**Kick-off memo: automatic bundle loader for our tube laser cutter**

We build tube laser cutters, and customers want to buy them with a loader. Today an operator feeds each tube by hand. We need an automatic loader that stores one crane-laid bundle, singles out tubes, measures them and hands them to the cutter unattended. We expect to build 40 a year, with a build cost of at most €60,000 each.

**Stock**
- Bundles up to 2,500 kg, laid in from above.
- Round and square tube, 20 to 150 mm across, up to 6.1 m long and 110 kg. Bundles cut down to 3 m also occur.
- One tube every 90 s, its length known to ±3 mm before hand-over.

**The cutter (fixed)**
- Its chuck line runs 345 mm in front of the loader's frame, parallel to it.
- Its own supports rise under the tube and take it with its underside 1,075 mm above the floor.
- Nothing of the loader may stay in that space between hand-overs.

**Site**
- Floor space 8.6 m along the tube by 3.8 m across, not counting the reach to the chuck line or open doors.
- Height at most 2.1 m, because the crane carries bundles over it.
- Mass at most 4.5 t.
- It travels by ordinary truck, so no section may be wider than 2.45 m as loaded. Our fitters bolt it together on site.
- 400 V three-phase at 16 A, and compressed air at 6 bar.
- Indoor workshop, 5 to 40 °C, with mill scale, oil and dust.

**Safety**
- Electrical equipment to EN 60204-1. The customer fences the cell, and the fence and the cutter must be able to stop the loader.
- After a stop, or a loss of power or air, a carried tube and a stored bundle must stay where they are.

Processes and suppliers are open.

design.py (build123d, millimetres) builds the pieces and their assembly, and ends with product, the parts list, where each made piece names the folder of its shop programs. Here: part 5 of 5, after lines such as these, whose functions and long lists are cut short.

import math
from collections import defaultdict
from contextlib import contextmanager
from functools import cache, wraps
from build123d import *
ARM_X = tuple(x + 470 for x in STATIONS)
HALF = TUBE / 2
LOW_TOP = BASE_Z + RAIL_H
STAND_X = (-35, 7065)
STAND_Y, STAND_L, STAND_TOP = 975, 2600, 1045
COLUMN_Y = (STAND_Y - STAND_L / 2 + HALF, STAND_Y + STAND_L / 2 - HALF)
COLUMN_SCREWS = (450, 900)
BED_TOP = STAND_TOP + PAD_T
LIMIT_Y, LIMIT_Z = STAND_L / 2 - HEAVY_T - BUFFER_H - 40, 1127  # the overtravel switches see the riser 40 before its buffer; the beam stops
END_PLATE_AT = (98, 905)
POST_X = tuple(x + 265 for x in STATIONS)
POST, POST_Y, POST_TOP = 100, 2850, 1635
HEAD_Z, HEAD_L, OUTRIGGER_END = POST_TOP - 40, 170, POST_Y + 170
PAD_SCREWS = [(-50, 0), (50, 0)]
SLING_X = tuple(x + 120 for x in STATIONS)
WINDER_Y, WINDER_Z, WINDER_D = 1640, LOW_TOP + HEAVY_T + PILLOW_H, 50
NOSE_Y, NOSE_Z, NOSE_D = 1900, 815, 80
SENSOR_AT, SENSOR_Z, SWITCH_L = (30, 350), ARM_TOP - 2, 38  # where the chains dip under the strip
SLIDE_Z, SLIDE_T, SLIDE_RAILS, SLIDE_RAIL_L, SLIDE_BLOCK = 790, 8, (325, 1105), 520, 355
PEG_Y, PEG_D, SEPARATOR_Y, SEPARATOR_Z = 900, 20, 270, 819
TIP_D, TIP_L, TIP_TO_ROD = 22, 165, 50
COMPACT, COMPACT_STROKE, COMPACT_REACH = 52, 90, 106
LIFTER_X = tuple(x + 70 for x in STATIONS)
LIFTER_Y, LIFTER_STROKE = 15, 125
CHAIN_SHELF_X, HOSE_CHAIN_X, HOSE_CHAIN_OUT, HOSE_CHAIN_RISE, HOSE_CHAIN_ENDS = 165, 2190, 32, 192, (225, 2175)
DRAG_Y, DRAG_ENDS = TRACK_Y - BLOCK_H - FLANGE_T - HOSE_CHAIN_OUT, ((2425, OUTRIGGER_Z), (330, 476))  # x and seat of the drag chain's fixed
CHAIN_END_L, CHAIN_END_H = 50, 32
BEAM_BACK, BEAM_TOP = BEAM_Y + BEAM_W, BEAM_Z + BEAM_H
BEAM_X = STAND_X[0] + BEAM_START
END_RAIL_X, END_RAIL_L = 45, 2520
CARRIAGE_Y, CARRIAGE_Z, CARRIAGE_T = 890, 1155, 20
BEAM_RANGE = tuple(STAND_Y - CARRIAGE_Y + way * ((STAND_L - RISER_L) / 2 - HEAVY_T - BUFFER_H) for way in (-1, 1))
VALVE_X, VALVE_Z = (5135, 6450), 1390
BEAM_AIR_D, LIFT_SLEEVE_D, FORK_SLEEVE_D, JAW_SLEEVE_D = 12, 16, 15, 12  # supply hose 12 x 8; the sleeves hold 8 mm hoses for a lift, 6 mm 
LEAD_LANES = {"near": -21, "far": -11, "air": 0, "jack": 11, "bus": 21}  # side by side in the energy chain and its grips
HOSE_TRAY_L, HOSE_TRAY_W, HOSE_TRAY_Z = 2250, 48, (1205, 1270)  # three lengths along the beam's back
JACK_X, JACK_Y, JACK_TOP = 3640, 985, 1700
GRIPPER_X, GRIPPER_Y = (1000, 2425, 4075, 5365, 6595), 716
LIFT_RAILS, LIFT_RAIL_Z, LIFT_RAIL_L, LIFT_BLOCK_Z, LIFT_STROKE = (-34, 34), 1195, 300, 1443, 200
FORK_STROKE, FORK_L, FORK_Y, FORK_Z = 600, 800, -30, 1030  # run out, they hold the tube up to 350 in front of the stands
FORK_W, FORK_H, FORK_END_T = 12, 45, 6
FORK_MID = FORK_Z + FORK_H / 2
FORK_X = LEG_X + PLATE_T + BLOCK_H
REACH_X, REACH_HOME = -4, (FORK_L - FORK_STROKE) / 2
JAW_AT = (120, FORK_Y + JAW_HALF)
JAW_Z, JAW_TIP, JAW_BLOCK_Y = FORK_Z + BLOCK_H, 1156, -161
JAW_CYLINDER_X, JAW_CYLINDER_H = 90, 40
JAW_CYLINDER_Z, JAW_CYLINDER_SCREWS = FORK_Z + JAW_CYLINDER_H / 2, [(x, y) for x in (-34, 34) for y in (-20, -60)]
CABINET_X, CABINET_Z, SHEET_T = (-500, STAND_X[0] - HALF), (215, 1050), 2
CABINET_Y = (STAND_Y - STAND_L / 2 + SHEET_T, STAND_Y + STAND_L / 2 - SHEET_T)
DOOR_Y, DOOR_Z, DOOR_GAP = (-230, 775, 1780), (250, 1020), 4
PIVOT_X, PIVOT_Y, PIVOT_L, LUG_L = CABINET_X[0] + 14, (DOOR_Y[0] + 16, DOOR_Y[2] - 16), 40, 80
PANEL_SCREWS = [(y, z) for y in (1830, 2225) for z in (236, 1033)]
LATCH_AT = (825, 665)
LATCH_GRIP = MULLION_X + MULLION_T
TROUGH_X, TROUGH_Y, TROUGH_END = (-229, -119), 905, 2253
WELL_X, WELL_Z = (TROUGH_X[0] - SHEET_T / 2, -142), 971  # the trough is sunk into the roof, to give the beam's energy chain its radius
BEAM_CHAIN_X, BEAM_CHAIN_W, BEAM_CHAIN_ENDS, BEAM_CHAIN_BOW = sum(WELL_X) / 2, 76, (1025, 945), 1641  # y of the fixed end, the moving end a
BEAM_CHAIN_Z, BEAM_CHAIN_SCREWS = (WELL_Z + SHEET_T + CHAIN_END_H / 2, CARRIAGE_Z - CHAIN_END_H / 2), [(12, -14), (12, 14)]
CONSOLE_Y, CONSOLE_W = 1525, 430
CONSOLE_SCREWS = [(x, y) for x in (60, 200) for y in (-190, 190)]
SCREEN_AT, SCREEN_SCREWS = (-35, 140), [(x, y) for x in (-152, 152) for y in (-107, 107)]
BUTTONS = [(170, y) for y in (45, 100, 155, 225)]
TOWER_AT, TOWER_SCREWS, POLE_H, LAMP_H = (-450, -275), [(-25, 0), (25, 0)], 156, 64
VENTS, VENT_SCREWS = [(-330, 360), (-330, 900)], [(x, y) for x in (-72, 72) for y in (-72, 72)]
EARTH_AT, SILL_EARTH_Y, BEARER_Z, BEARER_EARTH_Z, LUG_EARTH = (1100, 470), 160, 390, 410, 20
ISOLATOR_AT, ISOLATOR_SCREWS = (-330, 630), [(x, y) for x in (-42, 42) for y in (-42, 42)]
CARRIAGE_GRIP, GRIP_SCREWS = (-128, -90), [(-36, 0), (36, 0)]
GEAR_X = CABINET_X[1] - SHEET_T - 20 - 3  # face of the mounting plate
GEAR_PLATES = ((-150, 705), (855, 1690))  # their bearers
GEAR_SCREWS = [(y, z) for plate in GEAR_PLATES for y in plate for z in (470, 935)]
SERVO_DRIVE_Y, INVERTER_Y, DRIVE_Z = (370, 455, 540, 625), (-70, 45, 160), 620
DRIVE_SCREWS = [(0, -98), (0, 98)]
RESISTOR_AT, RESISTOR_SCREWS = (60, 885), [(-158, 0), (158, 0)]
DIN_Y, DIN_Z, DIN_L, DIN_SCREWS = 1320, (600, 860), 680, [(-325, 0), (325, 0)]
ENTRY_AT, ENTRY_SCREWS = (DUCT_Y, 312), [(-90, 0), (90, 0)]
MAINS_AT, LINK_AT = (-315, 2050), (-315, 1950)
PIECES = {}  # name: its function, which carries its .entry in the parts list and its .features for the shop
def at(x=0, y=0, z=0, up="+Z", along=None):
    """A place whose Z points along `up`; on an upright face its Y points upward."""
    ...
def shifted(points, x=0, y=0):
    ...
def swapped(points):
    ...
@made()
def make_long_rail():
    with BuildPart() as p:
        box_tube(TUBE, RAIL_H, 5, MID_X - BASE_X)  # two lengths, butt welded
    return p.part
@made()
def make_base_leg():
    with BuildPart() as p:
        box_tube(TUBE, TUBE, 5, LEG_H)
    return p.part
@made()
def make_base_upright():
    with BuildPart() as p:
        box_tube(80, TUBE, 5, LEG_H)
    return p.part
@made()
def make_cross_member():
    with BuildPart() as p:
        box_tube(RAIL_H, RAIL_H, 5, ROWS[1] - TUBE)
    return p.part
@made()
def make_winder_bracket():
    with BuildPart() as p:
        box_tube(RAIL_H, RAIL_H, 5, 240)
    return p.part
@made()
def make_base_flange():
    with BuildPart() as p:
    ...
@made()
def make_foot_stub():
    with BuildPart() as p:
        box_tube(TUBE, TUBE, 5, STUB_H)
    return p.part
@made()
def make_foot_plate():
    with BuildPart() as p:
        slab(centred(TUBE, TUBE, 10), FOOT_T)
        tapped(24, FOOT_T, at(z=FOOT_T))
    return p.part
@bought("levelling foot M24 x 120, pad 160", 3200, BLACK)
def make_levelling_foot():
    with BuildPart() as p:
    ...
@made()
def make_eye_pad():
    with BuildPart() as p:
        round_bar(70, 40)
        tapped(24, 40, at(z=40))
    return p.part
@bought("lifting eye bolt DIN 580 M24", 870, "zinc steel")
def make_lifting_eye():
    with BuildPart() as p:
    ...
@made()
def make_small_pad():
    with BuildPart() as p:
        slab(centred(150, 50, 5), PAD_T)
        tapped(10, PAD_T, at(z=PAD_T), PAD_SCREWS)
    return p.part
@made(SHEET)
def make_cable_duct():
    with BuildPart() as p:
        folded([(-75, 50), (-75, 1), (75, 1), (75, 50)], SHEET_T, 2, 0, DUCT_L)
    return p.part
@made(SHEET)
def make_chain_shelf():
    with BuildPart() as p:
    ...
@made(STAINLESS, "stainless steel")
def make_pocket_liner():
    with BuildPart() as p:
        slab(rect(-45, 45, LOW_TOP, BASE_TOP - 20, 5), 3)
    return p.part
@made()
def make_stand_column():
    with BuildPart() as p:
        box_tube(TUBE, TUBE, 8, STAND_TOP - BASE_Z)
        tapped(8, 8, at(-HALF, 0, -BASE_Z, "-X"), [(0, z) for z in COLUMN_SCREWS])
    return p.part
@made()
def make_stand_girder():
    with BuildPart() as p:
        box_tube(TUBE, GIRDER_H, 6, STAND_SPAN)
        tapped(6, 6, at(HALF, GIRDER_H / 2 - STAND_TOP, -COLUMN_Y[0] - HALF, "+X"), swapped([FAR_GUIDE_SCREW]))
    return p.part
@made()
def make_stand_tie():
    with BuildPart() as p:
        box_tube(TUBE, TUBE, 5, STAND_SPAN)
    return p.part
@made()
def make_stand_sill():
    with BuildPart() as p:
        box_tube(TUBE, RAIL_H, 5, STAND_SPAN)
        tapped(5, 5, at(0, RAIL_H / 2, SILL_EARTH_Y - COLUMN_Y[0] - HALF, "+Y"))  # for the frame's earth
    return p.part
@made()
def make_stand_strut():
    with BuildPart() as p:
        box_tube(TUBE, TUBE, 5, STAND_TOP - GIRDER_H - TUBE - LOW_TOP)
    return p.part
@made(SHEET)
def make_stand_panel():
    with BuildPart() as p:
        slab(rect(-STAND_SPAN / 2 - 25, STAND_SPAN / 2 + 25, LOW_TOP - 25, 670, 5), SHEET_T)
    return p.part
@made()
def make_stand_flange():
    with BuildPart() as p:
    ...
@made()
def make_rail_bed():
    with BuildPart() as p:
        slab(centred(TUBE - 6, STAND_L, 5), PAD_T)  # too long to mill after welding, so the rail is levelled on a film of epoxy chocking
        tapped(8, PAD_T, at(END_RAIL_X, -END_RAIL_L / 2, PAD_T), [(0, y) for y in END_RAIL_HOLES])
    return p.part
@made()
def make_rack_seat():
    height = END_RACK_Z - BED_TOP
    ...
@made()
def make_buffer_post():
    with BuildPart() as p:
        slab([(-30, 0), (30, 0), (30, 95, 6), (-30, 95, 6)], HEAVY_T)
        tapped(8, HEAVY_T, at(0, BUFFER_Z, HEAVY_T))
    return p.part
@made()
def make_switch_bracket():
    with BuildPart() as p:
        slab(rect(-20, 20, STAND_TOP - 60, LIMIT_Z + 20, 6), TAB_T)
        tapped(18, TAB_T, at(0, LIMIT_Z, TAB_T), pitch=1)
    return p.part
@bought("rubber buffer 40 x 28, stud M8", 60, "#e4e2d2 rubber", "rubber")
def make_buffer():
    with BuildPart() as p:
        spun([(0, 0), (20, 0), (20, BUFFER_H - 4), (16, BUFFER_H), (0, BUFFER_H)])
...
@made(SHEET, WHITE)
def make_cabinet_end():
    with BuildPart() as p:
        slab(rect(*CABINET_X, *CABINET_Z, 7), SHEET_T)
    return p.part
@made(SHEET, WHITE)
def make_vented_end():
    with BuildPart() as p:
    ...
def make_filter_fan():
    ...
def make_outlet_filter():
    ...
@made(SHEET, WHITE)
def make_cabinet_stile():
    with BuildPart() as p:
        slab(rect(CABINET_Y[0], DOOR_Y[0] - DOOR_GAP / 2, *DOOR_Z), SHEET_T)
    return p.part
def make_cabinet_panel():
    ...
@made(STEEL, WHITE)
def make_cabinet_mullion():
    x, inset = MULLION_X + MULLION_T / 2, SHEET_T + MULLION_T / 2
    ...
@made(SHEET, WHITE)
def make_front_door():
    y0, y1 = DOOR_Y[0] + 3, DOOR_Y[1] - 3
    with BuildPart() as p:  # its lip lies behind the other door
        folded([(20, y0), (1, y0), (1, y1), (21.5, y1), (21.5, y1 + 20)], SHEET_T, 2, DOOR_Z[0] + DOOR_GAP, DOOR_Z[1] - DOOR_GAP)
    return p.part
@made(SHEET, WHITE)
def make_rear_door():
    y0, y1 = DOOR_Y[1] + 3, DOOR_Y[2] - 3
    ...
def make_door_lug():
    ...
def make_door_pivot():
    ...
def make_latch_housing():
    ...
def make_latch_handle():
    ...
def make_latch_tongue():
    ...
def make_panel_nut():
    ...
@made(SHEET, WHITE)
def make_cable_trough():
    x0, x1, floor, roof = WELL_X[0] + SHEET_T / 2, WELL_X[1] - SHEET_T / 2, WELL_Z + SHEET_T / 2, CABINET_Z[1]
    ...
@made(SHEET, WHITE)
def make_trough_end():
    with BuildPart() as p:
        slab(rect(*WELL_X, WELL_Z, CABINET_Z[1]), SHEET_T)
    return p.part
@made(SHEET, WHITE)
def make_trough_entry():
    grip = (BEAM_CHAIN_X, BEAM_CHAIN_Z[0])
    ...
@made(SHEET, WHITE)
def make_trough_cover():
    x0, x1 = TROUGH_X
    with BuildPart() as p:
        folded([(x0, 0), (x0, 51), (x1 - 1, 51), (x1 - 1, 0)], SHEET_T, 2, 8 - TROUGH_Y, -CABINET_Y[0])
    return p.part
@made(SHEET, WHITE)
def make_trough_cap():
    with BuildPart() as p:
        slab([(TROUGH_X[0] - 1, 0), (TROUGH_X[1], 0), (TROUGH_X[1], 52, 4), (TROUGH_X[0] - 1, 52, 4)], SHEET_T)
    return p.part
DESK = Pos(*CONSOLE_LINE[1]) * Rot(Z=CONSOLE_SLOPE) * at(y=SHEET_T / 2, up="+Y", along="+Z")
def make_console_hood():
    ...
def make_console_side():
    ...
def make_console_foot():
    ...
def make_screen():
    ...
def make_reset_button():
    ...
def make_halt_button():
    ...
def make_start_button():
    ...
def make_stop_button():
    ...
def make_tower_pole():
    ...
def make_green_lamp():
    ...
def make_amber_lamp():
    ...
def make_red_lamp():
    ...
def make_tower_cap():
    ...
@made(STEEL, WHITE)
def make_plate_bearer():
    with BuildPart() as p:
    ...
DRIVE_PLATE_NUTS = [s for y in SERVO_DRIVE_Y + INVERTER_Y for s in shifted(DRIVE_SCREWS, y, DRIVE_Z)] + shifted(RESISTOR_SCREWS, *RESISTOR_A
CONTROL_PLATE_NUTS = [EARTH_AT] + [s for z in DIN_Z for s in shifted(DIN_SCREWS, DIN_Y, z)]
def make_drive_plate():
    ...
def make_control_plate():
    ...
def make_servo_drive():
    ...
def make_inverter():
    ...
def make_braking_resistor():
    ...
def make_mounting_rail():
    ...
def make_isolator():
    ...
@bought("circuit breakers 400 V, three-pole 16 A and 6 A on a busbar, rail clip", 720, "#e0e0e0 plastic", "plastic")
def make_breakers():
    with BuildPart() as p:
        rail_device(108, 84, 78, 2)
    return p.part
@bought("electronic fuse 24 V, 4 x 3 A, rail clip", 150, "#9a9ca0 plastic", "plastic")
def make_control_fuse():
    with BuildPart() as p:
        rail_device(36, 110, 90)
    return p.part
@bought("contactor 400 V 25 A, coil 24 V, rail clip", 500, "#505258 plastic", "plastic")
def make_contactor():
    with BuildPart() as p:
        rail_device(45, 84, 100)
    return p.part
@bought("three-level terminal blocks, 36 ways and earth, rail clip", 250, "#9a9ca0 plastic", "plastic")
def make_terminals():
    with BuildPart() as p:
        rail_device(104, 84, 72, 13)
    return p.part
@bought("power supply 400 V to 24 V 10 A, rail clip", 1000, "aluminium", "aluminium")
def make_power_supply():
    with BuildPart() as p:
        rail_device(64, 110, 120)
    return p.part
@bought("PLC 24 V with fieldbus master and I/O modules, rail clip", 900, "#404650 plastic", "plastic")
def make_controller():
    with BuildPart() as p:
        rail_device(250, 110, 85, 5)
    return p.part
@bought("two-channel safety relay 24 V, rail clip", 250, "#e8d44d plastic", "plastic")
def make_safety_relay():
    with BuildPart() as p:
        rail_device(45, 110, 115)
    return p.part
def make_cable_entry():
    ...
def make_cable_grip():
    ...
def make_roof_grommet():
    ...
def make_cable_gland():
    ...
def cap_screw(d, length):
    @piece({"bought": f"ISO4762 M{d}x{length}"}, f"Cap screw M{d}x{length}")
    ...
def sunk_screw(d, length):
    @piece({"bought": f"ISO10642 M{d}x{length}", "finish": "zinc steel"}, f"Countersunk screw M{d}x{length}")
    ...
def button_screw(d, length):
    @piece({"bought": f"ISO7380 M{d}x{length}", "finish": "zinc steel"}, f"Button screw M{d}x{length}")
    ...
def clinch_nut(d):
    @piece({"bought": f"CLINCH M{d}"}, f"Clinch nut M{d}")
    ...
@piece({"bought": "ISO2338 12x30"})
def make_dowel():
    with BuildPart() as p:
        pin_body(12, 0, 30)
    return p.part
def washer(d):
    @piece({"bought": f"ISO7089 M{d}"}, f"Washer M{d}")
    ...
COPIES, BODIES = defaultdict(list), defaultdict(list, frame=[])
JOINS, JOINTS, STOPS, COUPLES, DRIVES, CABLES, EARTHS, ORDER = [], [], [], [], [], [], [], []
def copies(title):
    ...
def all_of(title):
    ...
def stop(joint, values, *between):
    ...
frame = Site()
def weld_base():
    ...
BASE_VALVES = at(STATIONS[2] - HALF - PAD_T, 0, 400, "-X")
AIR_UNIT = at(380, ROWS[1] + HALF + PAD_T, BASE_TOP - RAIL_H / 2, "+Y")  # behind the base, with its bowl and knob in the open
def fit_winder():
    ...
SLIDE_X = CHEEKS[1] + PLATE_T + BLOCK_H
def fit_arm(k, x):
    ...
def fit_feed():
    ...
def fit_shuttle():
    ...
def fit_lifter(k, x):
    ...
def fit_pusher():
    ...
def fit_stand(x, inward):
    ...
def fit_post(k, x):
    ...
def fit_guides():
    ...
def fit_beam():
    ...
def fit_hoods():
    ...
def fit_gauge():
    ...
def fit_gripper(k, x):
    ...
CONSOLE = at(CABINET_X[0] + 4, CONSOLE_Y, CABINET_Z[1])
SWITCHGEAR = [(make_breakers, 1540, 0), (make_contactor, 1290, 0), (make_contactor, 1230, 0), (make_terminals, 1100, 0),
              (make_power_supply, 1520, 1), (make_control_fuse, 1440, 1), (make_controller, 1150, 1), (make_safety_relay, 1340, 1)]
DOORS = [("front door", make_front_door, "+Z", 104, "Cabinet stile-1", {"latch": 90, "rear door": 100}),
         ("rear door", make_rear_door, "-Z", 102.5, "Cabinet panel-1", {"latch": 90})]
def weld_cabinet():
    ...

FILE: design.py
def fit_cabinet():
    put, x0, (floor, roof) = frame.put, CABINET_X[0], CABINET_Z
    inside = at(GEAR_X, up="-X", along="+Z")
    with frame.bench("cabinet", "-X"):
        weld_cabinet()
        link = at(BEAM_CHAIN_X, BEAM_CHAIN_ENDS[0], WELL_Z + SHEET_T)
        put(make_beam_chain_end, link, travel=200)
        frame.screws(sunk_screw(5, 10), link * Pos(Z=4), BEAM_CHAIN_SCREWS)
    back = at(CABINET_X[1] - SHEET_T, up="-X", along="+Z")
    for y, way in zip(COLUMN_Y, (1, -1)):
        frame.screws(cap_screw(8, 12), back, [(z, y) for z in COLUMN_SCREWS], then=[[-100, 80 * way, 0], [-350, 0, 0]])
    for make, (x, z) in zip((make_filter_fan, make_outlet_filter), VENTS):
        vent = at(x, CABINET_Y[1] + SHEET_T, z, "+Y")
        put(make, vent)
        frame.screws(button_screw(4, 10), vent * Pos(Z=5), VENT_SCREWS)
    switch = at(ISOLATOR_AT[0], CABINET_Y[1] + SHEET_T, ISOLATOR_AT[1], "+Y")
    put(make_isolator, switch)
    frame.screws(button_screw(4, 10), switch * Pos(Z=5), ISOLATOR_SCREWS)
    grip, by_the_door = at(BEAM_CHAIN_X, TROUGH_Y - SHEET_T, BEAM_CHAIN_Z[0], "-Y"), [[0, 0, -60], [-400, 0, 0]]
    put(make_cable_grip, grip, travel=10, then=by_the_door)
    frame.screws(cap_screw(4, 16), grip * Pos(Z=11), GRIP_SCREWS, then=by_the_door)
    put(make_roof_grommet, at(x0 + 130, CONSOLE_Y, roof), travel=20)
    frame.earth(at(STAND_X[0], SILL_EARTH_Y, LOW_TOP), [[0, 200, 0], [300, 0, 0], [0, 0, 900]])
    frame.earth(at(GEAR_X + 3, GEAR_PLATES[1][0], BEARER_EARTH_Z, "-X", "+Z"), [[-400, 0, 0]])
    entry = at(CABINET_X[1] - SHEET_T, *ENTRY_AT, "-X")
    put(make_cable_entry, entry)
    frame.screws(cap_screw(4, 10), entry * Pos(Z=5), ENTRY_SCREWS)
    for spot in (MAINS_AT, LINK_AT):
        put(make_cable_gland, at(*spot, floor, "-Z"), travel=20)
        put(make_panel_nut, at(*spot, floor + SHEET_T), travel=50, then=[[-300, 0, 0]])
    with frame.bench("drives", "-X", 400):
        plate = put(make_drive_plate, at(GEAR_X, up="+X"))
        frame.several(clinch_nut(5), at(GEAR_X + 3, up="+X"), DRIVE_PLATE_NUTS, press=plate)
        for y in SERVO_DRIVE_Y + INVERTER_Y:
            put(make_servo_drive if y in SERVO_DRIVE_Y else make_inverter, at(GEAR_X, y, DRIVE_Z, "-X"))
            frame.screws(cap_screw(5, 10), at(GEAR_X - 4, y, DRIVE_Z, "-X"), DRIVE_SCREWS)
        put(make_braking_resistor, at(GEAR_X, *RESISTOR_AT, "-X"))
        frame.screws(cap_screw(5, 10), at(GEAR_X - 4, *RESISTOR_AT, "-X"), RESISTOR_SCREWS)
    with frame.bench("switchgear", "-X", 400):
        plate = put(make_control_plate, at(GEAR_X, up="+X"))
        frame.several(clinch_nut(5), at(GEAR_X + 3, up="+X"), CONTROL_PLATE_NUTS, press=plate)
        rails = [put(make_mounting_rail, at(GEAR_X, DIN_Y, z, "-X")) for z in DIN_Z]
        frame.screws(button_screw(5, 10), at(GEAR_X - 1, DIN_Y, 0, "-X"), [s for z in DIN_Z for s in shifted(DIN_SCREWS, 0, z)])
        frame.earth(at(GEAR_X, *EARTH_AT, "-X"))
        for make, y, row in SWITCHGEAR:
            put(make, at(GEAR_X, y, DIN_Z[row], "-X"), travel=130, clamp=rails[row])
    frame.screws(cap_screw(6, 10), inside, swapped(GEAR_SCREWS))
    console = frame.moved(CONSOLE)
    desk = at(up="-Y") * DESK
    with frame.bench("console", travel=120):
        hood = console.put(make_console_hood, at(up="-Y"))
        console.several(clinch_nut(4), desk * at(*SCREEN_AT, -SHEET_T, "-Z"), SCREEN_SCREWS, press=hood)
        for way, side in ((-1, "-Y"), (1, "+Y")):
            wall = console.put(make_console_side, at(0, way * CONSOLE_W / 2 + SHEET_T * (way > 0), 0, "-Y"), side, weld=hood)
            console.put(make_console_foot, at(0, way * (CONSOLE_W / 2 - 25)), "-Z", weld=wall)
        console.put(make_screen, desk * Pos(*SCREEN_AT))
        console.screws(button_screw(4, 10), desk * Pos(*SCREEN_AT, 5), SCREEN_SCREWS)
        for make, spot in zip((make_reset_button, make_halt_button, make_start_button, make_stop_button), BUTTONS):
            console.put(make, desk * Pos(*spot))
            console.put(make_panel_nut, desk * at(*spot, -SHEET_T, "-Z"), travel=32, then=[[0, 100, 0], [0, 0, -250]])
    console.screws(button_screw(5, 10), at(z=-SHEET_T, up="-Z"), CONSOLE_SCREWS, then=by_the_door)
    tower = frame.moved(at(*TOWER_AT, roof))
    tower.put(make_tower_pole, at())
    tower.screws(button_screw(4, 10), at(z=5), TOWER_SCREWS)
    for n, make in enumerate((make_green_lamp, make_amber_lamp, make_red_lamp, make_tower_cap)):
        tower.put(make, at(z=POLE_H + LAMP_H * n))


def fit_doors():
    for (name, make, up, swing, jamb, first), y in zip(DOORS, PIVOT_Y):
        door = frame.joint(name, "hinge", at(PIVOT_X, y, DOOR_Z[0], up), (0, swing), after=first)
        pivots = [at(PIVOT_X, y, CABINET_Z[1]), at(PIVOT_X, y, CABINET_Z[0] - 0.5, "-Z")]
        with door.bench(name, "-X", 60):
            leaf = door.put(make, at(CABINET_X[0]), "-X")
            for pivot in pivots:
                door.put(make_door_lug, pivot * Pos(-2, 0, -PIVOT_L - LUG_L), "+X", weld=leaf)
            door.earth(pivots[1] * at(8, 0, LUG_EARTH - PIVOT_L - LUG_L, "+X", "-Y"))
        for pivot in pivots:
            door.put(make_door_pivot, pivot, travel=55)
        stop(name, [swing], leaf, jamb)
    seat, through_panel = at(CABINET_X[0], *LATCH_AT, "-X"), [[0, 1200, 0], [-200, 0, 0]]
    latch = door.joint("latch", "hinge", seat, holds_by=["Latch housing-1", "Latch handle-1"])  # stops inside the latch allow a quarter turn
    door.unit(make_latch_housing, make_latch_handle, "latch", seat)
    door.put(make_panel_nut, seat * at(z=-SHEET_T, up="-Z"), travel=40, then=through_panel)
    latch.put(make_latch_tongue, seat * at(z=-LATCH_GRIP, up="-Z"), travel=15, then=through_panel)
    latch.put(washer(5), seat * at(z=-LATCH_GRIP - 4, up="-Z"), travel=15, then=through_panel)
    latch.screws(cap_screw(5, 10), seat * at(z=-LATCH_GRIP - 5, up="-Z"), then=through_panel)
    frame.put(make_cabinet_panel, at(CABINET_X[0] - SHEET_T, up="+X"), "-X")
    frame.screws(button_screw(4, 10), at(CABINET_X[0] - SHEET_T, up="-X", along="+Z"), swapped(PANEL_SCREWS))


# ---------------------------------------------------------------- cables and hoses

POWER, SIGNAL, AIR, EARTH, CHAIN = "black rubber", "#3a3a3e plastic", "#2a2c36 plastic", "#7ab030 plastic", "#38383c plastic"


def cable(d, finish, *route, radius=None):
    """A cable through corner points, rounded off; a fourth number is that corner's radius, and a body's name holds for the points after it."""
    corners, radii, body = [], [], "frame"
    for item in route:
        if isinstance(item, str):
            body = item
        else:
            x, y, z, *own = item
            corners.append((body, Vector(x, y, z)))
            radii += own or [radius or 3.3 * d]
    ways = [(b - a).normalized() for (_, a), (_, b) in zip(corners, corners[1:])]
    through = [(*corners[0], ways[0])]
    for (body, corner), r, a, b in zip(corners[1:], radii[1:], ways, ways[1:]):
        lead = r * math.tan(math.radians(a.get_angle(b)) / 2)
        through += [(body, corner - a * lead, a), (body, corner + b * lead, b)]
    through.append((*corners[-1], ways[-1]))
    through = [p for p, q in zip(through, through[1:] + [None]) if not q or (q[1] - p[1]).length > 2]
    CABLES.append({"d": d, "finish": finish, "through": [[body, [round(v, 2) for v in p], [round(v, 4) for v in way]] for body, p, way in through]})


def from_cabinet(y, lane, z=302):
    """From the underside of a drive or of the terminals, through the entry frame."""
    top, x = (DRIVE_Z - 88, GEAR_X - 110) if y < 1000 else (DIN_Z[0] - 42, GEAR_X - 35)
    return (x, y, top), (x, y, 470), (-330, lane, 400), (-330, lane, z)


def from_air_unit(x, lane, rise=0, out=35):
    """From the air unit's outlet side, through the rear ladder to the duct."""
    port = AIR_UNIT.position + Vector(-out, 55, rise)
    return port, (x, port.Y, port.Z), (x, port.Y, 400), (x, 1650, 400), (x, lane, 320)


def wire_cabinet():
    x, low, high = GEAR_X - 35, DIN_Z[0] + 42, DIN_Z[1] - 55
    back, z = CABINET_Y[1] + SHEET_T - 70, ISOLATOR_AT[1]
    cable(14, POWER, (*MAINS_AT, CABINET_Z[0] - 40), (*MAINS_AT, z - 15), (MAINS_AT[0], back, z - 15))  # 4 x 4 mm2
    cable(10, POWER, (ISOLATOR_AT[0], back, z + 15), (ISOLATOR_AT[0], 1850, z + 15), (x + 14, 1540, low + 70), (x + 14, 1540, low))
    cable(6, EARTH, (ISOLATOR_AT[0] - 20, back, z - 15), (ISOLATOR_AT[0] - 20, 1850, z - 15), (x - 20, 1150, 500), (x - 20, 1150, DIN_Z[0] - 42))
    cable(12, SIGNAL, (*LINK_AT, CABINET_Z[0] - 40), (*LINK_AT, 440), (x - 20, 1125, 440), (x - 20, 1125, DIN_Z[0] - 42))  # the cutter's handshake, stop circuit and fence
    for n, (body, screw) in enumerate(EARTHS):
        start = from_cabinet(1150, 215, 322) if n == 0 else [(x - 14 + 6 * n, 1150, DIN_Z[0] - 42), (x - 14 + 6 * n, 1150, 520), (-260, 1150 - 8 * n, 520)]
        cable(4, EARTH, *start, body, *[(screw * Pos(0, y, out)).position for y, out in ((50, 30), (30, 3), (4, 3))])
    for a, b in ((1505, 1298), (1282, 1232)):  # the drives' breaker and the two contactors
        cable(6, POWER, (x, a, low), (x, a, low + 45), (x, b, low + 45), (x, b, low))
    for n, y in enumerate(SERVO_DRIVE_Y + INVERTER_Y):
        cable(6, POWER, (x, 1216, low), (x, 1216, 745 + 7 * n), (x, y, 745 + 7 * n), (x, y, DRIVE_Z + 88))
        cable(4, SIGNAL, (x - 20, 1040 + 8 * n, high), (x - 20, 1040 + 8 * n, 775 - 6 * n), (x - 20, y, 775 - 6 * n), (x - 20, y, DRIVE_Z + 88))
    for a, b in ((1570, 1530), (1290, 1350), (1245, 1330), (1110, 1130)):  # supply, contactor coils, field inputs
        cable(4, SIGNAL, (x - 12, a, low), (x - 12, a, 700), (x - 12, b, 750), (x - 12, b, high))
    for a, b in ((1510, 1452), (1430, 1350), (1440, 1250), (1330, 1265)):  # 24 V through its fuse, and the relay's report
        cable(4, SIGNAL, (x, a, high + 110), (x, a, high + 125 + abs(a - b) / 8), (x, b, high + 125 + abs(a - b) / 8), (x, b, high + 110))
    cable(4, SIGNAL, (x, 1148, DIN_Z[0] - 42), (x, 1148, 400), (VENTS[0][0], 1400, VENTS[0][1]), (VENTS[0][0], CABINET_Y[1] - 43, VENTS[0][1]))  # fan
    desk, hole = CONSOLE * at(up="-Y") * DESK, CABINET_X[0] + 130
    for n, (spot, depth, y) in enumerate([(SCREEN_AT, 30, 1200), *zip(BUTTONS, [32] * 4, (1180, 1160, 1140, 1340))]):
        lane = CONSOLE_Y + 16 - 8 * n
        cable(4, SIGNAL, (desk * Pos(*spot, -depth)).position, (desk * Pos(*spot, -depth - 20)).position, (hole, lane, 1085), (hole, lane, 950), (x - 15, y, 950), (x - 15, y, high + 110))
    cable(6, SIGNAL, (*TOWER_AT, 1197), (*TOWER_AT, 950), (x - 15, 1060, 950), (x - 15, 1060, high + 110))
    y = INVERTER_Y[2]
    cable(6, POWER, (GEAR_X - 80, y, DRIVE_Z + 88), (GEAR_X - 80, y, 770), (GEAR_X - 15, y, 820), (GEAR_X - 15, y, RESISTOR_AT[1] - 30))  # braking resistor


def wire_base():
    cable(12, POWER, *from_cabinet(INVERTER_Y[2], 302), (3375, 302, 302), (3375, 302, 410), (3375, 430, 410), (3375, 620, 298), (3375, 1370, 298), (3640, 1370, 450), (3780, 1370, 450))
    cable(10, POWER, *from_cabinet(INVERTER_Y[1], 288), (3520, 288, 302), (3520, 288, 420), (3520, 550, 420), (3520, 550, 635), (3605, 550, 635))
    cable(10, POWER, *from_cabinet(INVERTER_Y[0], 275), (5820, 275, 302), (5820, 275, 400), (6000, 520, 400), (6000, 1050, 400), (5820, 1280, 500), (5820, 1280, 700), (5908, 1280, 700))
    (fixed, low), (moving, high) = shifted(DRAG_ENDS, 0, CHAIN_END_H / 2)
    bow = [(190, DRAG_Y, low, 120), (190, DRAG_Y, high, 120), "pusher"]
    cable(23, CHAIN, (fixed, DRAG_Y, low), *bow, (moving, DRAG_Y, high))  # the links of the pusher's energy chain
    cable(10, POWER, *from_cabinet(SERVO_DRIVE_Y[0], 178), (2650, 178, 302), (2650, 178, 400), (2650, DRAG_Y, 400), (2520, DRAG_Y, low), *bow,
          (350, DRAG_Y, high), (378, -192, 515), (397, -192, 515))
    valves = BASE_VALVES.position.X - 35
    cable(6, SIGNAL, *from_cabinet(1140, 190), (valves - 8, 190, 302), (valves - 8, 190, 355), (valves - 8, 38, 355))
    y = -HALF - HOSE_CHAIN_OUT  # the base valves' air runs through the hose chain
    cable(10, AIR, *from_air_unit(290, 262), (600, 262, 302), (2600, 262, 302), (2600, 262, 380), (2600, y, 380),
          (2500, y, 248), (2098, y, 248, 92), (2098, y, 434, 92), (valves + 25, y, 434), (valves + 25, -65, 434))
    inlet = AIR_UNIT.position + Vector(35, 55, 0)
    cable(10, AIR, inlet, inlet + Vector(45, 0, 0), (inlet.X + 45, inlet.Y, 5), (inlet.X + 45, 2250, 5))
    cable(4, SIGNAL, *from_cabinet(1130, 250, 312), *from_air_unit(310, 250, -20, 49)[::-1])  # dump valve
    for way, lane, y in ((-1, 230, 1104), (1, 240, 1112)):  # the beam's overtravel switches
        x, tail, spot = STAND_X[0] + HALF + 3, STAND_X[0] + HALF - 1 + SWITCH_L, STAND_Y + way * LIMIT_Y
        cable(4, SIGNAL, *from_cabinet(y, lane, 312), (x, lane, 312), (x, lane, 960), (x, spot - 100 * way, 960), (tail + 20, spot, 960), (tail + 20, spot, LIMIT_Z), (tail, spot, LIMIT_Z))
    for k, (arm, lifter) in enumerate(zip(ARM_X, LIFTER_X), 1):
        lane, x, port = 200 + 5 * k, arm + SENSOR_AT[0], valves - 17 + 7 * k
        cable(4, SIGNAL, *from_cabinet(1050 + 8 * k, lane, 298), (x, lane, 298), (x, lane, 370), (x, SENSOR_AT[1], 370), (x, SENSOR_AT[1], SENSOR_Z - SWITCH_L))
        lane = 222 + 7 * k  # each cylinder's two hoses and reed switch lead are drawn as one
        cable(6, AIR, (port, 38, 415), (port, lane, 415), (port, lane, 300), (lifter, lane, 300), (lifter, lane, 560), f"lifter {k}", (lifter, 150, 815), (lifter, LIFTER_Y + 68, 815))
        x = arm + SLIDE_X + SLIDE_T + COMPACT / 2
        cable(6, AIR, (port, 38, 445), (port, lane + 30, 445), (port, lane, 320), (x + 45, lane, 320), (x + 45, lane, 420), (x + 35, 600, 420), (x + 35, 600, SEPARATOR_Z - 141),
              f"separator slide {k}", (x + 10, 390, SEPARATOR_Z - 141), (x, SEPARATOR_Y + TIP_TO_ROD + 18, SEPARATOR_Z - 141))
    x, y = STAND_X[1] - HALF - 6, END_PLATE_AT[0]
    cable(4, SIGNAL, *from_cabinet(1095, 198, 298), (x - 40, 198, 298), (x - 40, 198, 640), (x, 198, 740), (x, y, 760), (x, y, END_PLATE_AT[1] - 18))


def wire_beam():
    (low, high), (grip_x, grip_y), tray = BEAM_CHAIN_Z, shifted([CARRIAGE_GRIP], STAND_X[0], CARRIAGE_Y)[0], HOSE_TRAY_Z[0]

    def bow(x):
        return (x, BEAM_CHAIN_BOW, low, (high - low) / 2), (x, BEAM_CHAIN_BOW, high, (high - low) / 2), "beam"

    def to_beam(lead):
        """Out through the trough's end, round the energy chain, and up through the carriage."""
        x = BEAM_CHAIN_X + LEAD_LANES[lead]
        return (x, TROUGH_Y - 110, low), *bow(x), (x, CARRIAGE_Y + 10, high), (grip_x, grip_y + LEAD_LANES[lead], high - 15)

    def into_tray(lead, y, z):
        level = HOSE_TRAY_Z[1] - 28 - LEAD_LANES[lead]
        return (grip_x, grip_y + LEAD_LANES[lead], level), (grip_x, BEAM_BACK + 38, level), (BEAM_X + 30, BEAM_BACK + 38, level), (300, y, z)

    def from_drive(y):
        return (GEAR_X - 140, y, DRIVE_Z + 88), (GEAR_X - 140, y, DRIVE_Z + 135)

    for x in (BEAM_CHAIN_X - 29, BEAM_CHAIN_X + 29):  # the links of the beam's energy chain, as its two side bands
        cable(8, CHAIN, (x, BEAM_CHAIN_ENDS[0], low), *bow(x), (x, BEAM_CHAIN_ENDS[1], high))
    plug, y, z, rise = STAND_X[0] + 31, BEAM_BACK + 40, tray + 9, grip_y + LEAD_LANES["near"]
    cable(9, POWER, *from_drive(SERVO_DRIVE_Y[1]), *to_beam("near"), (grip_x, rise, 1403), (plug, rise, 1403), (plug, CARRIAGE_Y - 13, 1403))
    plug = STAND_X[1] - 31
    cable(9, POWER, *from_drive(SERVO_DRIVE_Y[2]), *to_beam("far"), *into_tray("far", y, z), (plug, y, z), (plug, y, 1403), (plug, CARRIAGE_Y + 13, 1403))
    cable(9, POWER, *from_drive(SERVO_DRIVE_Y[3]), *to_beam("jack"), *into_tray("jack", y, z + 10), (JACK_LEAD_X, y, z + 10), (JACK_LEAD_X, y - 20, 1530), (JACK_X + 135, 880, 1690),
          (JACK_X + 60, 800, 1782), (JACK_X + 60, 647, 1782), (JACK_X + 13, 647, 1782))
    bus = (GEAR_X - 60, 1030, DIN_Z[1] - 55), (GEAR_X - 60, 1030, 770), (GEAR_X - 60, TROUGH_Y - 110, 770)
    air = *from_air_unit(270, 250, 20), (-380, 250, 320), (-380, 700, 900)
    for lead, d, finish, start, lane, z, y in (("bus", 8, SIGNAL, bus, BEAM_BACK + 6, z, BEAM_BACK + 14), ("air", BEAM_AIR_D, AIR, air, BEAM_BACK + 39, z + 21, BEAM_BACK + 34)):
        (first, second), port = VALVE_X, VALVE_Z - VALVE_INLET  # passed on from the lifts' valves to those of the forks
        cable(d, finish, *start, *to_beam(lead), *into_tray(lead, lane, z), (first - 105, lane, z), (first - 105, y, port), (first - 62, y, port))
        cable(d, finish, "beam", (first + 62, y, port), (first + 105, y, port), (first + 105, lane, z), (second - 105, lane, z), (second - 105, y, port), (second - 62, y, port))
    for k, (x, port) in enumerate(zip(GRIPPER_X, VALVE_PORTS), 1):  # the hoses and reed switch leads of each lift and each fork run in one sleeve
        (lifts, forks), under = [v + port for v in VALVE_X], VALVE_Z - 82
        y, z = BEAM_BACK + 9, tray + 54 - LIFT_SLEEVE_D * abs(k - 3)
        cable(LIFT_SLEEVE_D, AIR, "beam", (lifts, BEAM_BACK + 14, under), (lifts, BEAM_BACK + 14, z), (x + 12, y, z), (x + 12, BEAM_BACK + 38, BEAM_TOP + 9), (x + 12, GRIPPER_Y + 104, BEAM_TOP + 9),
              (x, GRIPPER_Y + 66, 1543), (x, GRIPPER_Y + 36, 1543), radius=3 * LIFT_SLEEVE_D)
        z, drop = tray + 43 + 12 * (k % 2), hose_drop(x)
        tail, top = GRIPPER_Y + FORK_Y + FORK_L - 10, FORK_MID + 32
        cable(FORK_SLEEVE_D, AIR, "beam", (forks, BEAM_BACK + 34, under), (forks, BEAM_BACK + 34, z), (*drop, z), (*drop, JAW_TIP),
              f"reach {k}", (x + REACH_X - 8, tail, JAW_TIP), (x + REACH_X - 8, tail, top), radius=3 * FORK_SLEEVE_D)  # coiled from the tray to the fork's tail
        jaws, beside_bar = (x + JAW_AT[0] + JAW_CYLINDER_X - 12, GRIPPER_Y + JAW_AT[1] + 147, JAW_CYLINDER_Z), x + FORK_X + FORK_W + 16
        cable(JAW_SLEEVE_D, AIR, f"reach {k}", (x + REACH_X + 8, tail, top), (x + REACH_X + 8, tail, top + 44), (beside_bar, tail - 40, top + 44), (beside_bar, tail - 140, JAW_CYLINDER_Z),
              (beside_bar, jaws[1] + 150, JAW_CYLINDER_Z), (jaws[0], jaws[1] + 44, JAW_CYLINDER_Z), jaws)


def hang_slings():
    """Each strap: from its eye on the post head, under the bundle and over the nose roller to its drum."""
    r, eye = NOSE_D / 2 + 2, POST_Y - 33
    for x in SLING_X:
        cable(3, "#c8c8c0 fabric", (x, eye - 2, HEAD_Z - 110), (x, eye + 66, HEAD_Z - 40), (x, eye + 66, HEAD_Z + 33), (x, eye, HEAD_Z + 33), (x, eye - 8, HEAD_Z - 130))
        cable(3, "#c8c8c0 fabric", (x, eye, HEAD_Z), (x, 2785, 420), (x, 2670, 305), (x, 2060, 305), (x, 1945, 420), (x, NOSE_Y + r, NOSE_Z + r), (x, NOSE_Y - 24, NOSE_Z + r),
              (x, WINDER_Y - 72, WINDER_Z + 56), radius=r)


def build_loader():
    with frame.bench("base"):
        weld_base()
    for make, seat, out in ((make_base_valves, BASE_VALVES, [[-100, 0, 0], [0, -400, 0]]), (make_air_unit, AIR_UNIT, ())):
        frame.put(make, seat)
        frame.screws(cap_screw(10, 30), seat * Pos(Z=20), PAD_SCREWS, then=out)
    fit_winder()
    for k, x in enumerate(LIFTER_X, 1):
        fit_lifter(k, x)
    for k, x in enumerate(ARM_X, 1):
        fit_arm(k, x)
    fit_feed()
    fit_shuttle()
    fit_pusher()
    frame.joint("beam", "slide", at(STAND_X[0] + END_RAIL_X, CARRIAGE_Y, BED_TOP + 15, "+Y"), BEAM_RANGE)
    for x, inward in zip(STAND_X, (1, -1)):
        fit_stand(x, inward)
    for k, x in enumerate(POST_X, 1):
        fit_post(k, x)
    fit_guides()
    fit_cabinet()
    fit_doors()
    fit_beam()
    fit_gauge()
    for k, x in enumerate(GRIPPER_X, 1):
        fit_gripper(k, x)
    fit_hoods()
    wire_cabinet()
    wire_base()
    wire_beam()
    hang_slings()


def each(joint, count, value):
    return {f"{joint} {k}": value for k in range(1, count + 1)}


if __name__ == "__main__":
    build_loader()
    assembly = Compound(children=[
        *copies("Long rail"),  # Long rail
        *copies("Cross member"),  # Cross member
        *copies("Base leg"),  # Base leg
        *copies("Base upright"),  # Base upright
        *copies("Base flange"),  # Base flange
        *copies("Eye pad"),  # Eye pad
        *copies("Foot stub"),  # Foot stub
        *copies("Foot plate"),  # Foot plate
        *copies("Arm pad"),  # Arm pad
        *copies("Small pad"),  # Small pad
        *copies("Winder bracket"),  # Winder bracket
        *copies("Pillow pad"),  # Pillow pad
        *copies("Outrigger pad"),  # Outrigger pad
        *copies("Pocket liner"),  # Pocket liner
        *copies("Lifter pad"),  # Lifter pad
        *copies("Nose lug"),  # Nose lug
        *copies("Tray leg"),  # Tray leg
        *copies("Chain tray"),  # Chain tray
        *copies("Cable duct"),  # Cable duct
        *copies("Winder mount"),  # Winder mount
        *copies("Feed mount"),  # Feed mount
        *copies("Track bed"),  # Track bed
        *copies("Chain shelf"),  # Chain shelf
        *copies("Chain lug"),  # Chain lug
        *copies("Track stop"),  # Track stop
        *copies("Levelling foot"),  # Levelling foot
        *copies("Nut M24"),  # Nut M24
        *copies("Lifting eye"),  # Lifting eye
        *copies("Base valves"),  # Base valves
        *copies("Cap screw M10x30"),  # Cap screw M10x30
        *copies("Air unit"),  # Air unit
        *copies("Near winder shaft"),  # Near winder shaft
        *copies("Pillow block"),  # Pillow block
        *copies("Pillow inner ring"),  # Pillow inner ring
        *copies("Key 14x9x100"),  # Key 14x9x100
        *copies("Drum hub"),  # Drum hub
        *copies("Drum flange"),  # Drum flange
        *copies("Drum barrel"),  # Drum barrel
        *copies("Sling"),  # Sling
        *copies("Bolt M12x90"),  # Bolt M12x90
        *copies("Lock nut M12"),  # Lock nut M12
        *copies("Set screw M8x10"),  # Set screw M8x10
        *copies("Winder coupling"),  # Winder coupling
        *copies("Winder stub"),  # Winder stub
        *copies("Key 14x9x180"),  # Key 14x9x180
        *copies("Winder gearmotor"),  # Winder gearmotor
        *copies("Winder output"),  # Winder output
        *copies("Far winder shaft"),  # Far winder shaft
        *copies("Washer M16"),  # Washer M16
        *copies("Bolt M16x40"),  # Bolt M16x40
        *copies("Bolt M12x30"),  # Bolt M12x30
        *copies("Nose roller"),  # Nose roller
        *copies("Nose axle"),  # Nose axle
        *copies("Lock nut M16"),  # Lock nut M16
        *copies("Lifter rods"),  # Lifter rods
        *copies("Lifter body"),  # Lifter body
        *copies("Cap screw M8x20"),  # Cap screw M8x20
        *copies("Lifter head"),  # Lifter head
        *copies("Head limiter"),  # Head limiter
        *copies("Washer M8"),  # Washer M8
        *copies("Cap screw M8x40"),  # Cap screw M8x40
        *copies("Arm foot"),  # Arm foot
        *copies("Chain cheek"),  # Chain cheek
        *copies("Arm rib"),  # Arm rib
        *copies("Slide cheek"),  # Slide cheek
        *copies("Arm deck"),  # Arm deck
        *copies("Stop peg"),  # Stop peg
        *copies("Pin holder"),  # Pin holder
        *copies("Round switch"),  # Round switch
        *copies("Switch nut"),  # Switch nut
        *copies("Chain guide"),  # Chain guide
        *copies("Countersunk screw M5x16"),  # Countersunk screw M5x16
        *copies("Bolt M8x80"),  # Bolt M8x80
        *copies("Nut M8"),  # Nut M8
        *copies("Idler spacer"),  # Idler spacer
        *copies("Idler inner ring"),  # Idler inner ring
        *copies("Idler sprocket"),  # Idler sprocket
        *copies("Bolt M16x80"),  # Bolt M16x80
        *copies("Roller axle"),  # Roller axle
        *copies("Roller"),  # Roller
        *copies("Wear strip"),  # Wear strip
        *copies("Countersunk screw M6x20"),  # Countersunk screw M6x20
        *copies("Stop bracket"),  # Stop bracket
        *copies("Cap screw M10x18"),  # Cap screw M10x18
        *copies("Pin stud"),  # Pin stud
        *copies("Stop pin"),  # Stop pin
        *copies("Bolt M12x25"),  # Bolt M12x25
        *copies("Ball block"),  # Ball block
        *copies("Slide rail"),  # Slide rail
        *copies("Cap screw M5x16"),  # Cap screw M5x16
        *copies("Separator slide"),  # Separator slide
        *copies("Tip guide"),  # Tip guide
        *copies("Tip bush"),  # Tip bush
        *copies("Slide rack"),  # Slide rack
        *copies("Cap screw M5x30"),  # Cap screw M5x30
        *copies("Compact cylinder"),  # Compact cylinder
        *copies("Compact piston"),  # Compact piston
        *copies("Countersunk screw M6x16"),  # Countersunk screw M6x16
        *copies("Separator tip"),  # Separator tip
        *copies("Tip yoke"),  # Tip yoke
        *copies("Countersunk screw M8x20"),  # Countersunk screw M8x20
        *copies("Cap screw M5x14"),  # Cap screw M5x14
        *copies("Feed stub"),  # Feed stub
        *copies("Key 8x7x90"),  # Key 8x7x90
        *copies("Feed gearmotor"),  # Feed gearmotor
        *copies("Feed output"),  # Feed output
        *copies("Feed bearing"),  # Feed bearing
        *copies("Feed inner ring"),  # Feed inner ring
        *copies("Washer M12"),  # Washer M12
        *copies("Bolt M12x40"),  # Bolt M12x40
        *copies("Drive sprocket"),  # Drive sprocket
        *copies("Feed coupling"),  # Feed coupling
        *copies("Near feed shaft"),  # Near feed shaft
        *copies("Far feed shaft"),  # Far feed shaft
        *copies("Cross pin 8x55"),  # Cross pin 8x55
        *copies("Feed chain"),  # Feed chain
        *copies("Shuttle bearing"),  # Shuttle bearing
        *copies("Shuttle inner ring"),  # Shuttle inner ring
        *copies("Cap screw M10x25"),  # Cap screw M10x25
        *copies("Shuttle stub"),  # Shuttle stub
        *copies("Shuttle pinion"),  # Shuttle pinion
        *copies("Cross pin 6x32"),  # Cross pin 6x32
        *copies("Shuttle gearmotor"),  # Shuttle gearmotor
        *copies("Shuttle output"),  # Shuttle output
        *copies("Cap screw M10x90"),  # Cap screw M10x90
        *copies("Shuttle drive stub"),  # Shuttle drive stub
        *copies("Key 6x6x63"),  # Key 6x6x63
        *copies("Shuttle shaft"),  # Shuttle shaft
        *copies("Coupling half"),  # Coupling half
        *copies("Far shuttle shaft"),  # Far shuttle shaft
        *copies("Track rail"),  # Track rail
        *copies("Track rack"),  # Track rack
        *copies("Cap screw M6x25"),  # Cap screw M6x25
        *copies("Buffer"),  # Buffer
        *copies("Hose chain"),  # Hose chain
        *copies("Cap screw M6x16"),  # Cap screw M6x16
        *copies("Cap screw M6x12"),  # Cap screw M6x12
        *copies("Pusher chain end"),  # Pusher chain end
        *copies("Lock nut M6"),  # Lock nut M6
        *copies("Pusher plate"),  # Pusher plate
        *copies("Countersunk screw M6x12"),  # Countersunk screw M6x12
        *copies("Pusher servo"),  # Pusher servo
        *copies("Pusher output"),  # Pusher output
        *copies("Pusher pinion"),  # Pusher pinion
        *copies("Set screw M5x8"),  # Set screw M5x8
        *copies("Countersunk screw M5x18"),  # Countersunk screw M5x18
        *copies("Crank post"),  # Crank post
        *copies("Crank sleeve"),  # Crank sleeve
        *copies("Crank knee"),  # Crank knee
        *copies("Crank reach"),  # Crank reach
        *copies("Crank cap"),  # Crank cap
        *copies("Paddle"),  # Paddle
        *copies("Paddle pad"),  # Paddle pad
        *copies("Cap screw M10x70"),  # Cap screw M10x70
        *copies("Pusher cover"),  # Pusher cover
        *copies("Button screw M5x10"),  # Button screw M5x10
        *copies("Stand column"),  # Stand column
        *copies("Stand sill"),  # Stand sill
        *copies("Stand strut"),  # Stand strut
        *copies("Stand tie"),  # Stand tie
        *copies("Stand girder"),  # Stand girder
        *copies("Rail bed"),  # Rail bed
        *copies("Rack seat"),  # Rack seat
        *copies("Buffer post"),  # Buffer post
        *copies("Stand flange"),  # Stand flange
        *copies("Switch bracket"),  # Switch bracket
        *copies("Dowel"),  # Dowel
        *copies("Bolt M16x30"),  # Bolt M16x30
        *copies("End block"),  # End block
        *copies("End rail"),  # End rail
        *copies("Cap screw M8x25"),  # Cap screw M8x25
        *copies("End rack"),  # End rack
        *copies("Riser"),  # Riser
        *copies("Carriage plate"),  # Carriage plate
        *copies("Cap screw M8x80"),  # Cap screw M8x80
        *copies("Beam servo"),  # Beam servo
        *copies("Beam output"),  # Beam output
        *copies("Beam pinion"),  # Beam pinion
        *copies("Cap screw M8x30"),  # Cap screw M8x30
        *copies("Cable grip"),  # Cable grip
        *copies("Cap screw M4x16"),  # Cap screw M4x16
        *copies("Beam chain end"),  # Beam chain end
        *copies("Countersunk screw M5x10"),  # Countersunk screw M5x10
        *copies("Stand panel"),  # Stand panel
        *copies("End plate pad"),  # End plate pad
        *copies("Plate stop"),  # Plate stop
        *copies("Flat switch"),  # Flat switch
        *copies("Cap screw M4x10"),  # Cap screw M4x10
        *copies("Bobbin"),  # Bobbin
        *copies("End plate"),  # End plate
        *copies("Outrigger"),  # Outrigger
        *copies("Outrigger flange"),  # Outrigger flange
        *copies("Post"),  # Post
        *copies("Post gusset"),  # Post gusset
        *copies("Post cap"),  # Post cap
        *copies("Post head"),  # Post head
        *copies("Head cap"),  # Head cap
        *copies("Post stub"),  # Post stub
        *copies("Post liner"),  # Post liner
        *copies("Bolt M16x35"),  # Bolt M16x35
        *copies("Guide front leg"),  # Guide front leg
        *copies("Guide nose"),  # Guide nose
        *copies("Guide top"),  # Guide top
        *copies("Guide upright"),  # Guide upright
        *copies("Guide rear leg"),  # Guide rear leg
        *copies("Guide rib"),  # Guide rib
        *copies("Guide sheet"),  # Guide sheet
        *copies("Guide tie"),  # Guide tie
        *copies("Support web"),  # Support web
        *copies("Support leg"),  # Support leg
        *copies("Support strip"),  # Support strip
        *copies("Guide tab"),  # Guide tab
        *copies("Cap screw M10x20"),  # Cap screw M10x20
        *copies("Far guide top"),  # Far guide top
        *copies("Far guide post"),  # Far guide post
        *copies("Far guide sheet"),  # Far guide sheet
        *copies("Cap screw M8x12"),  # Cap screw M8x12
        *copies("Cap screw M6x10"),  # Cap screw M6x10
        *copies("Cabinet shell"),  # Cabinet shell
        *copies("Clinch nut M4"),  # Clinch nut M4
        *copies("Plate bearer"),  # Plate bearer
        *copies("Cabinet mullion"),  # Cabinet mullion
        *copies("Cabinet end"),  # Cabinet end
        *copies("Vented end"),  # Vented end
        *copies("Cabinet stile"),  # Cabinet stile
        *copies("Cable trough"),  # Cable trough
        *copies("Clinch nut M5"),  # Clinch nut M5
        *copies("Trough end"),  # Trough end
        *copies("Trough entry"),  # Trough entry
        *copies("Trough cover"),  # Trough cover
        *copies("Trough cap"),  # Trough cap
        *copies("Filter fan"),  # Filter fan
        *copies("Button screw M4x10"),  # Button screw M4x10
        *copies("Outlet filter"),  # Outlet filter
        *copies("Isolator"),  # Isolator
        *copies("Roof grommet"),  # Roof grommet
        *copies("Washer M5"),  # Washer M5
        *copies("Cap screw M5x10"),  # Cap screw M5x10
        *copies("Cable entry"),  # Cable entry
        *copies("Cable gland"),  # Cable gland
        *copies("Panel nut"),  # Panel nut
        *copies("Drive plate"),  # Drive plate
        *copies("Servo drive"),  # Servo drive
        *copies("Inverter"),  # Inverter
        *copies("Braking resistor"),  # Braking resistor
        *copies("Control plate"),  # Control plate
        *copies("Mounting rail"),  # Mounting rail
        *copies("Breakers"),  # Breakers
        *copies("Contactor"),  # Contactor
        *copies("Terminals"),  # Terminals
        *copies("Power supply"),  # Power supply
        *copies("Control fuse"),  # Control fuse
        *copies("Controller"),  # Controller
        *copies("Safety relay"),  # Safety relay
        *copies("Console hood"),  # Console hood
        *copies("Console side"),  # Console side
        *copies("Console foot"),  # Console foot
        *copies("Screen"),  # Screen
        *copies("Reset button"),  # Reset button
        *copies("Halt button"),  # Halt button
        *copies("Start button"),  # Start button
        *copies("Stop button"),  # Stop button
        *copies("Tower pole"),  # Tower pole
        *copies("Green lamp"),  # Green lamp
        *copies("Amber lamp"),  # Amber lamp
        *copies("Red lamp"),  # Red lamp
        *copies("Tower cap"),  # Tower cap
        *copies("Front door"),  # Front door
        *copies("Door lug"),  # Door lug
        *copies("Door pivot"),  # Door pivot
        *copies("Rear door"),  # Rear door
        *copies("Latch housing"),  # Latch housing
        *copies("Latch handle"),  # Latch handle
        *copies("Latch tongue"),  # Latch tongue
        *copies("Cabinet panel"),  # Cabinet panel
        *copies("Near beam"),  # Near beam
        *copies("Far beam"),  # Far beam
        *copies("Beam end"),  # Beam end
        *copies("Beam foot"),  # Beam foot
        *copies("Gripper pad"),  # Gripper pad
        *copies("Bracket pad"),  # Bracket pad
        *copies("Jack pad"),  # Jack pad
        *copies("Hose tray"),  # Hose tray
        *copies("Grommet"),  # Grommet
        *copies("First panel"),  # First panel
        *copies("Second panel"),  # Second panel
        *copies("Third panel"),  # Third panel
        *copies("Fourth panel"),  # Fourth panel
        *copies("Fifth panel"),  # Fifth panel
        *copies("Cap screw M12x35"),  # Cap screw M12x35
        *copies("Valve block"),  # Valve block
        *copies("Cap screw M6x110"),  # Cap screw M6x110
        *copies("Bracket shim"),  # Bracket shim
        *copies("Bracket foot"),  # Bracket foot
        *copies("Rail bracket"),  # Rail bracket
        *copies("Cap screw M10x22"),  # Cap screw M10x22
        *copies("Short rail"),  # Short rail
        *copies("Tall bracket"),  # Tall bracket
        *copies("Jack web"),  # Jack web
        *copies("Jack stop"),  # Jack stop
        *copies("Jack cheek"),  # Jack cheek
        *copies("Jack top"),  # Jack top
        *copies("Bar hanger"),  # Bar hanger
        *copies("Bar yoke"),  # Bar yoke
        *copies("Nut shelf"),  # Nut shelf
        *copies("Countersunk screw M5x20"),  # Countersunk screw M5x20
        *copies("Jack servo"),  # Jack servo
        *copies("Jack spindle"),  # Jack spindle
        *copies("Jack nut"),  # Jack nut
        *copies("Gauge bar"),  # Gauge bar
        *copies("Bar cap"),  # Bar cap
        *copies("Bar sleeve"),  # Bar sleeve
        *copies("Gauge finger"),  # Gauge finger
        *copies("Cap screw M10x110"),  # Cap screw M10x110
        *copies("Gripper back"),  # Gripper back
        *copies("Cylinder shelf"),  # Cylinder shelf
        *copies("Lift cylinder"),  # Lift cylinder
        *copies("Lift piston"),  # Lift piston
        *copies("Nose nut"),  # Nose nut
        *copies("Rod nut"),  # Rod nut
        *copies("Long block"),  # Long block
        *copies("Lift rail"),  # Lift rail
        *copies("Cap screw M5x20"),  # Cap screw M5x20
        *copies("Lift slide"),  # Lift slide
        *copies("Cap screw M5x25"),  # Cap screw M5x25
        *copies("Fork bar"),  # Fork bar
        *copies("Jaw deck"),  # Jaw deck
        *copies("Axle washer"),  # Axle washer
        *copies("Jaw pinion"),  # Jaw pinion
        *copies("Pinion axle"),  # Pinion axle
        *copies("Jaw rail"),  # Jaw rail
        *copies("Jaw carrier"),  # Jaw carrier
        *copies("Driven finger"),  # Driven finger
        *copies("Jaw pad"),  # Jaw pad
        *copies("Jaw rack"),  # Jaw rack

        *copies("Jaw finger"),  # Jaw finger
        *copies("Jaw cylinder"),  # Jaw cylinder
        *copies("Jaw piston"),  # Jaw piston
        *copies("Fork rail"),  # Fork rail
        *copies("Fork leg"),  # Fork leg
        *copies("Reach piston"),  # Reach piston
        *copies("Reach cylinder"),  # Reach cylinder
        *copies("Cap screw M5x50"),  # Cap screw M5x50
        *copies("Fork end"),  # Fork end
        *copies("Button screw M5x16"),  # Button screw M5x16
        *copies("Countersunk screw M8x25"),  # Countersunk screw M8x25
        *copies("Gripper housing"),  # Gripper housing
        *copies("Housing lid"),  # Housing lid
        *copies("Drive hood"),  # Drive hood
        *copies("Hood side"),  # Hood side
    ])

    product = {
        "name": "Automatic tube loader for a laser cutter",
        "yearly": 40,

        "pieces": {title: {**make.entry, **({"threads": make.features["threads"]} if make.features["threads"] else {})} for title, make in PIECES.items()},
        "bodies": BODIES,
        "joins": JOINS,  # welds are MIG, and TIG on sheet covers; stainless takes 309L filler; screws without a lock nut get threadlocker
        "tolerances": {"together": [["Beam foot", "Carriage plate"], ["Base flange", "Stand flange"]]},  # dowelled once the stands are square and the beam is set
        "joints": JOINTS,
        "stops": STOPS,
        "couples": COUPLES,
        "drives": DRIVES,
        "tools": [{"on": f"Fork bar-{k}", "at": [x + FORK_X + FORK_W / 2, GRIPPER_Y + JAW_AT[1], FORK_Z + FORK_H], "payload_kg": 27.5}
                  for k, x in enumerate(GRIPPER_X, 1)],  # one tube of 20 to 150, up to 6.1 m and 110 kg, on any four
        # Rails: 400 V three-phase from the floor gland through the isolator, the 16 A breaker and two contactors in series to all seven drives;
        #   24 V, 10 A, from the 6 A breaker through the power supply and its fuse to PLC, safety relay, screen, tower, fan, valves, switches and servo brakes;
        #   earth from the isolator's terminal to the terminal row, and from there to frame, shell, control plate, both doors and each motor; air at 6 bar.
        # Winder 2.2 kW, 5 A, with brake and limit switch: inverter 3, with the braking resistor. Feed 1.1 kW, 2.6 A, with encoder: inverter 2. Shuttle 0.37 kW, 1.1 A, with encoder: inverter 1.
        #   The brake, limit switch and encoder leads of these three are drawn as part of their motor cables
        # Pusher: servo drive 1, through its energy chain. Beam ends: servo drives 2 and 3. Gauge jack: servo drive 4. Each servo has one hybrid
        #   cable for power (10 A peak), brake and absolute encoder; those of the beam pass the energy chain in the trough, bent to 8.3 diameters.
        # Cylinders and their reed switches: three valve terminals on the PLC's bus, for lifters and separators, for lifts and rod locks, and for jaws and
        #   reach, whose five cylinders share one valve. Arm, end plate and overtravel switches: PLC inputs, by the terminals.
        # The stop button, the cutter or the site's fence opens both channels of the safety relay, which drops the contactors and the dump valve;
        #   brakes and rod locks set, and check valves hold the jaws.
        "cables": CABLES,
        "order": ORDER,
        "show": [
            {"move": {"winder": 540, "gauge": -90, "shuttle": -340, **each("lifter", 4, -LIFTER_STROKE), **each("separator", 4, -COMPACT_STROKE),
                      **each("reach", 5, FORK_STROKE)}, "seconds": 0.7},  # the forks run out first, so that a doubled tube meets the gauge's fingers and not their tails
            {"move": {"feed": 780}, "seconds": 0.5},  # from the arm switches' signal the encoder counts on, until the first tube's rear edge has left the chains
            {"move": {"feed": 0}, "seconds": 0.5},  # the rest of the layer backs away from it
            {"move": each("separator", 4, 0), "seconds": 0.2},
            {"move": {"shuttle": 525, "gauge": 0}, "seconds": 0.5},  # the pins take it to the stops
            {"move": each("separator", 4, -COMPACT_STROKE), "seconds": 0.2},
            {"move": {"pusher": 505}, "seconds": 0.5},  # until the end plate gives
            {"move": {"pusher": 0, "shuttle": 0, "beam": 55}, "seconds": 0.4},
            {"move": {**each("lift", 5, -LIFT_STROKE), **each("lifter", 4, 0)}, "seconds": 0.4},
            {"move": {"beam": -267}, "seconds": 0.4},  # the forks pass under the raised tube
            {"move": each("lifter", 4, -LIFTER_STROKE), "seconds": 0.3},  # it comes to lie on their bars
            {"move": each("jaw", 5, 48), "seconds": 0.2},
            {"move": each("lift", 5, 0), "seconds": 0.3},
            {"move": {"beam": -960}, "seconds": 0.6},  # to the cutter's chuck line, 344 in front of the stands
            {"move": each("jaw", 5, 0), "seconds": 0.2},  # once the cutter's supports have risen under it
            {"move": each("lift", 5, -LIFT_STROKE), "seconds": 0.3},
            {"move": {"beam": -500}, "seconds": 0.3},
            {"move": each("lift", 5, 0), "seconds": 0.3},
            {"move": {"beam": 0, "winder": 0, **each("reach", 5, 0), **each("lifter", 4, 0), **each("separator", 4, 0)}, "seconds": 0.7},
        ],
        "carries": [{"on": all_of("Post head") + all_of("Nose roller"), "newtons": 24500}, {"on": all_of("Chain guide"), "newtons": 10800}],  # the bundle; a layer of ten
        "spec": {"grams": 4050000, "volts": 400, "watts": 7500},
    }
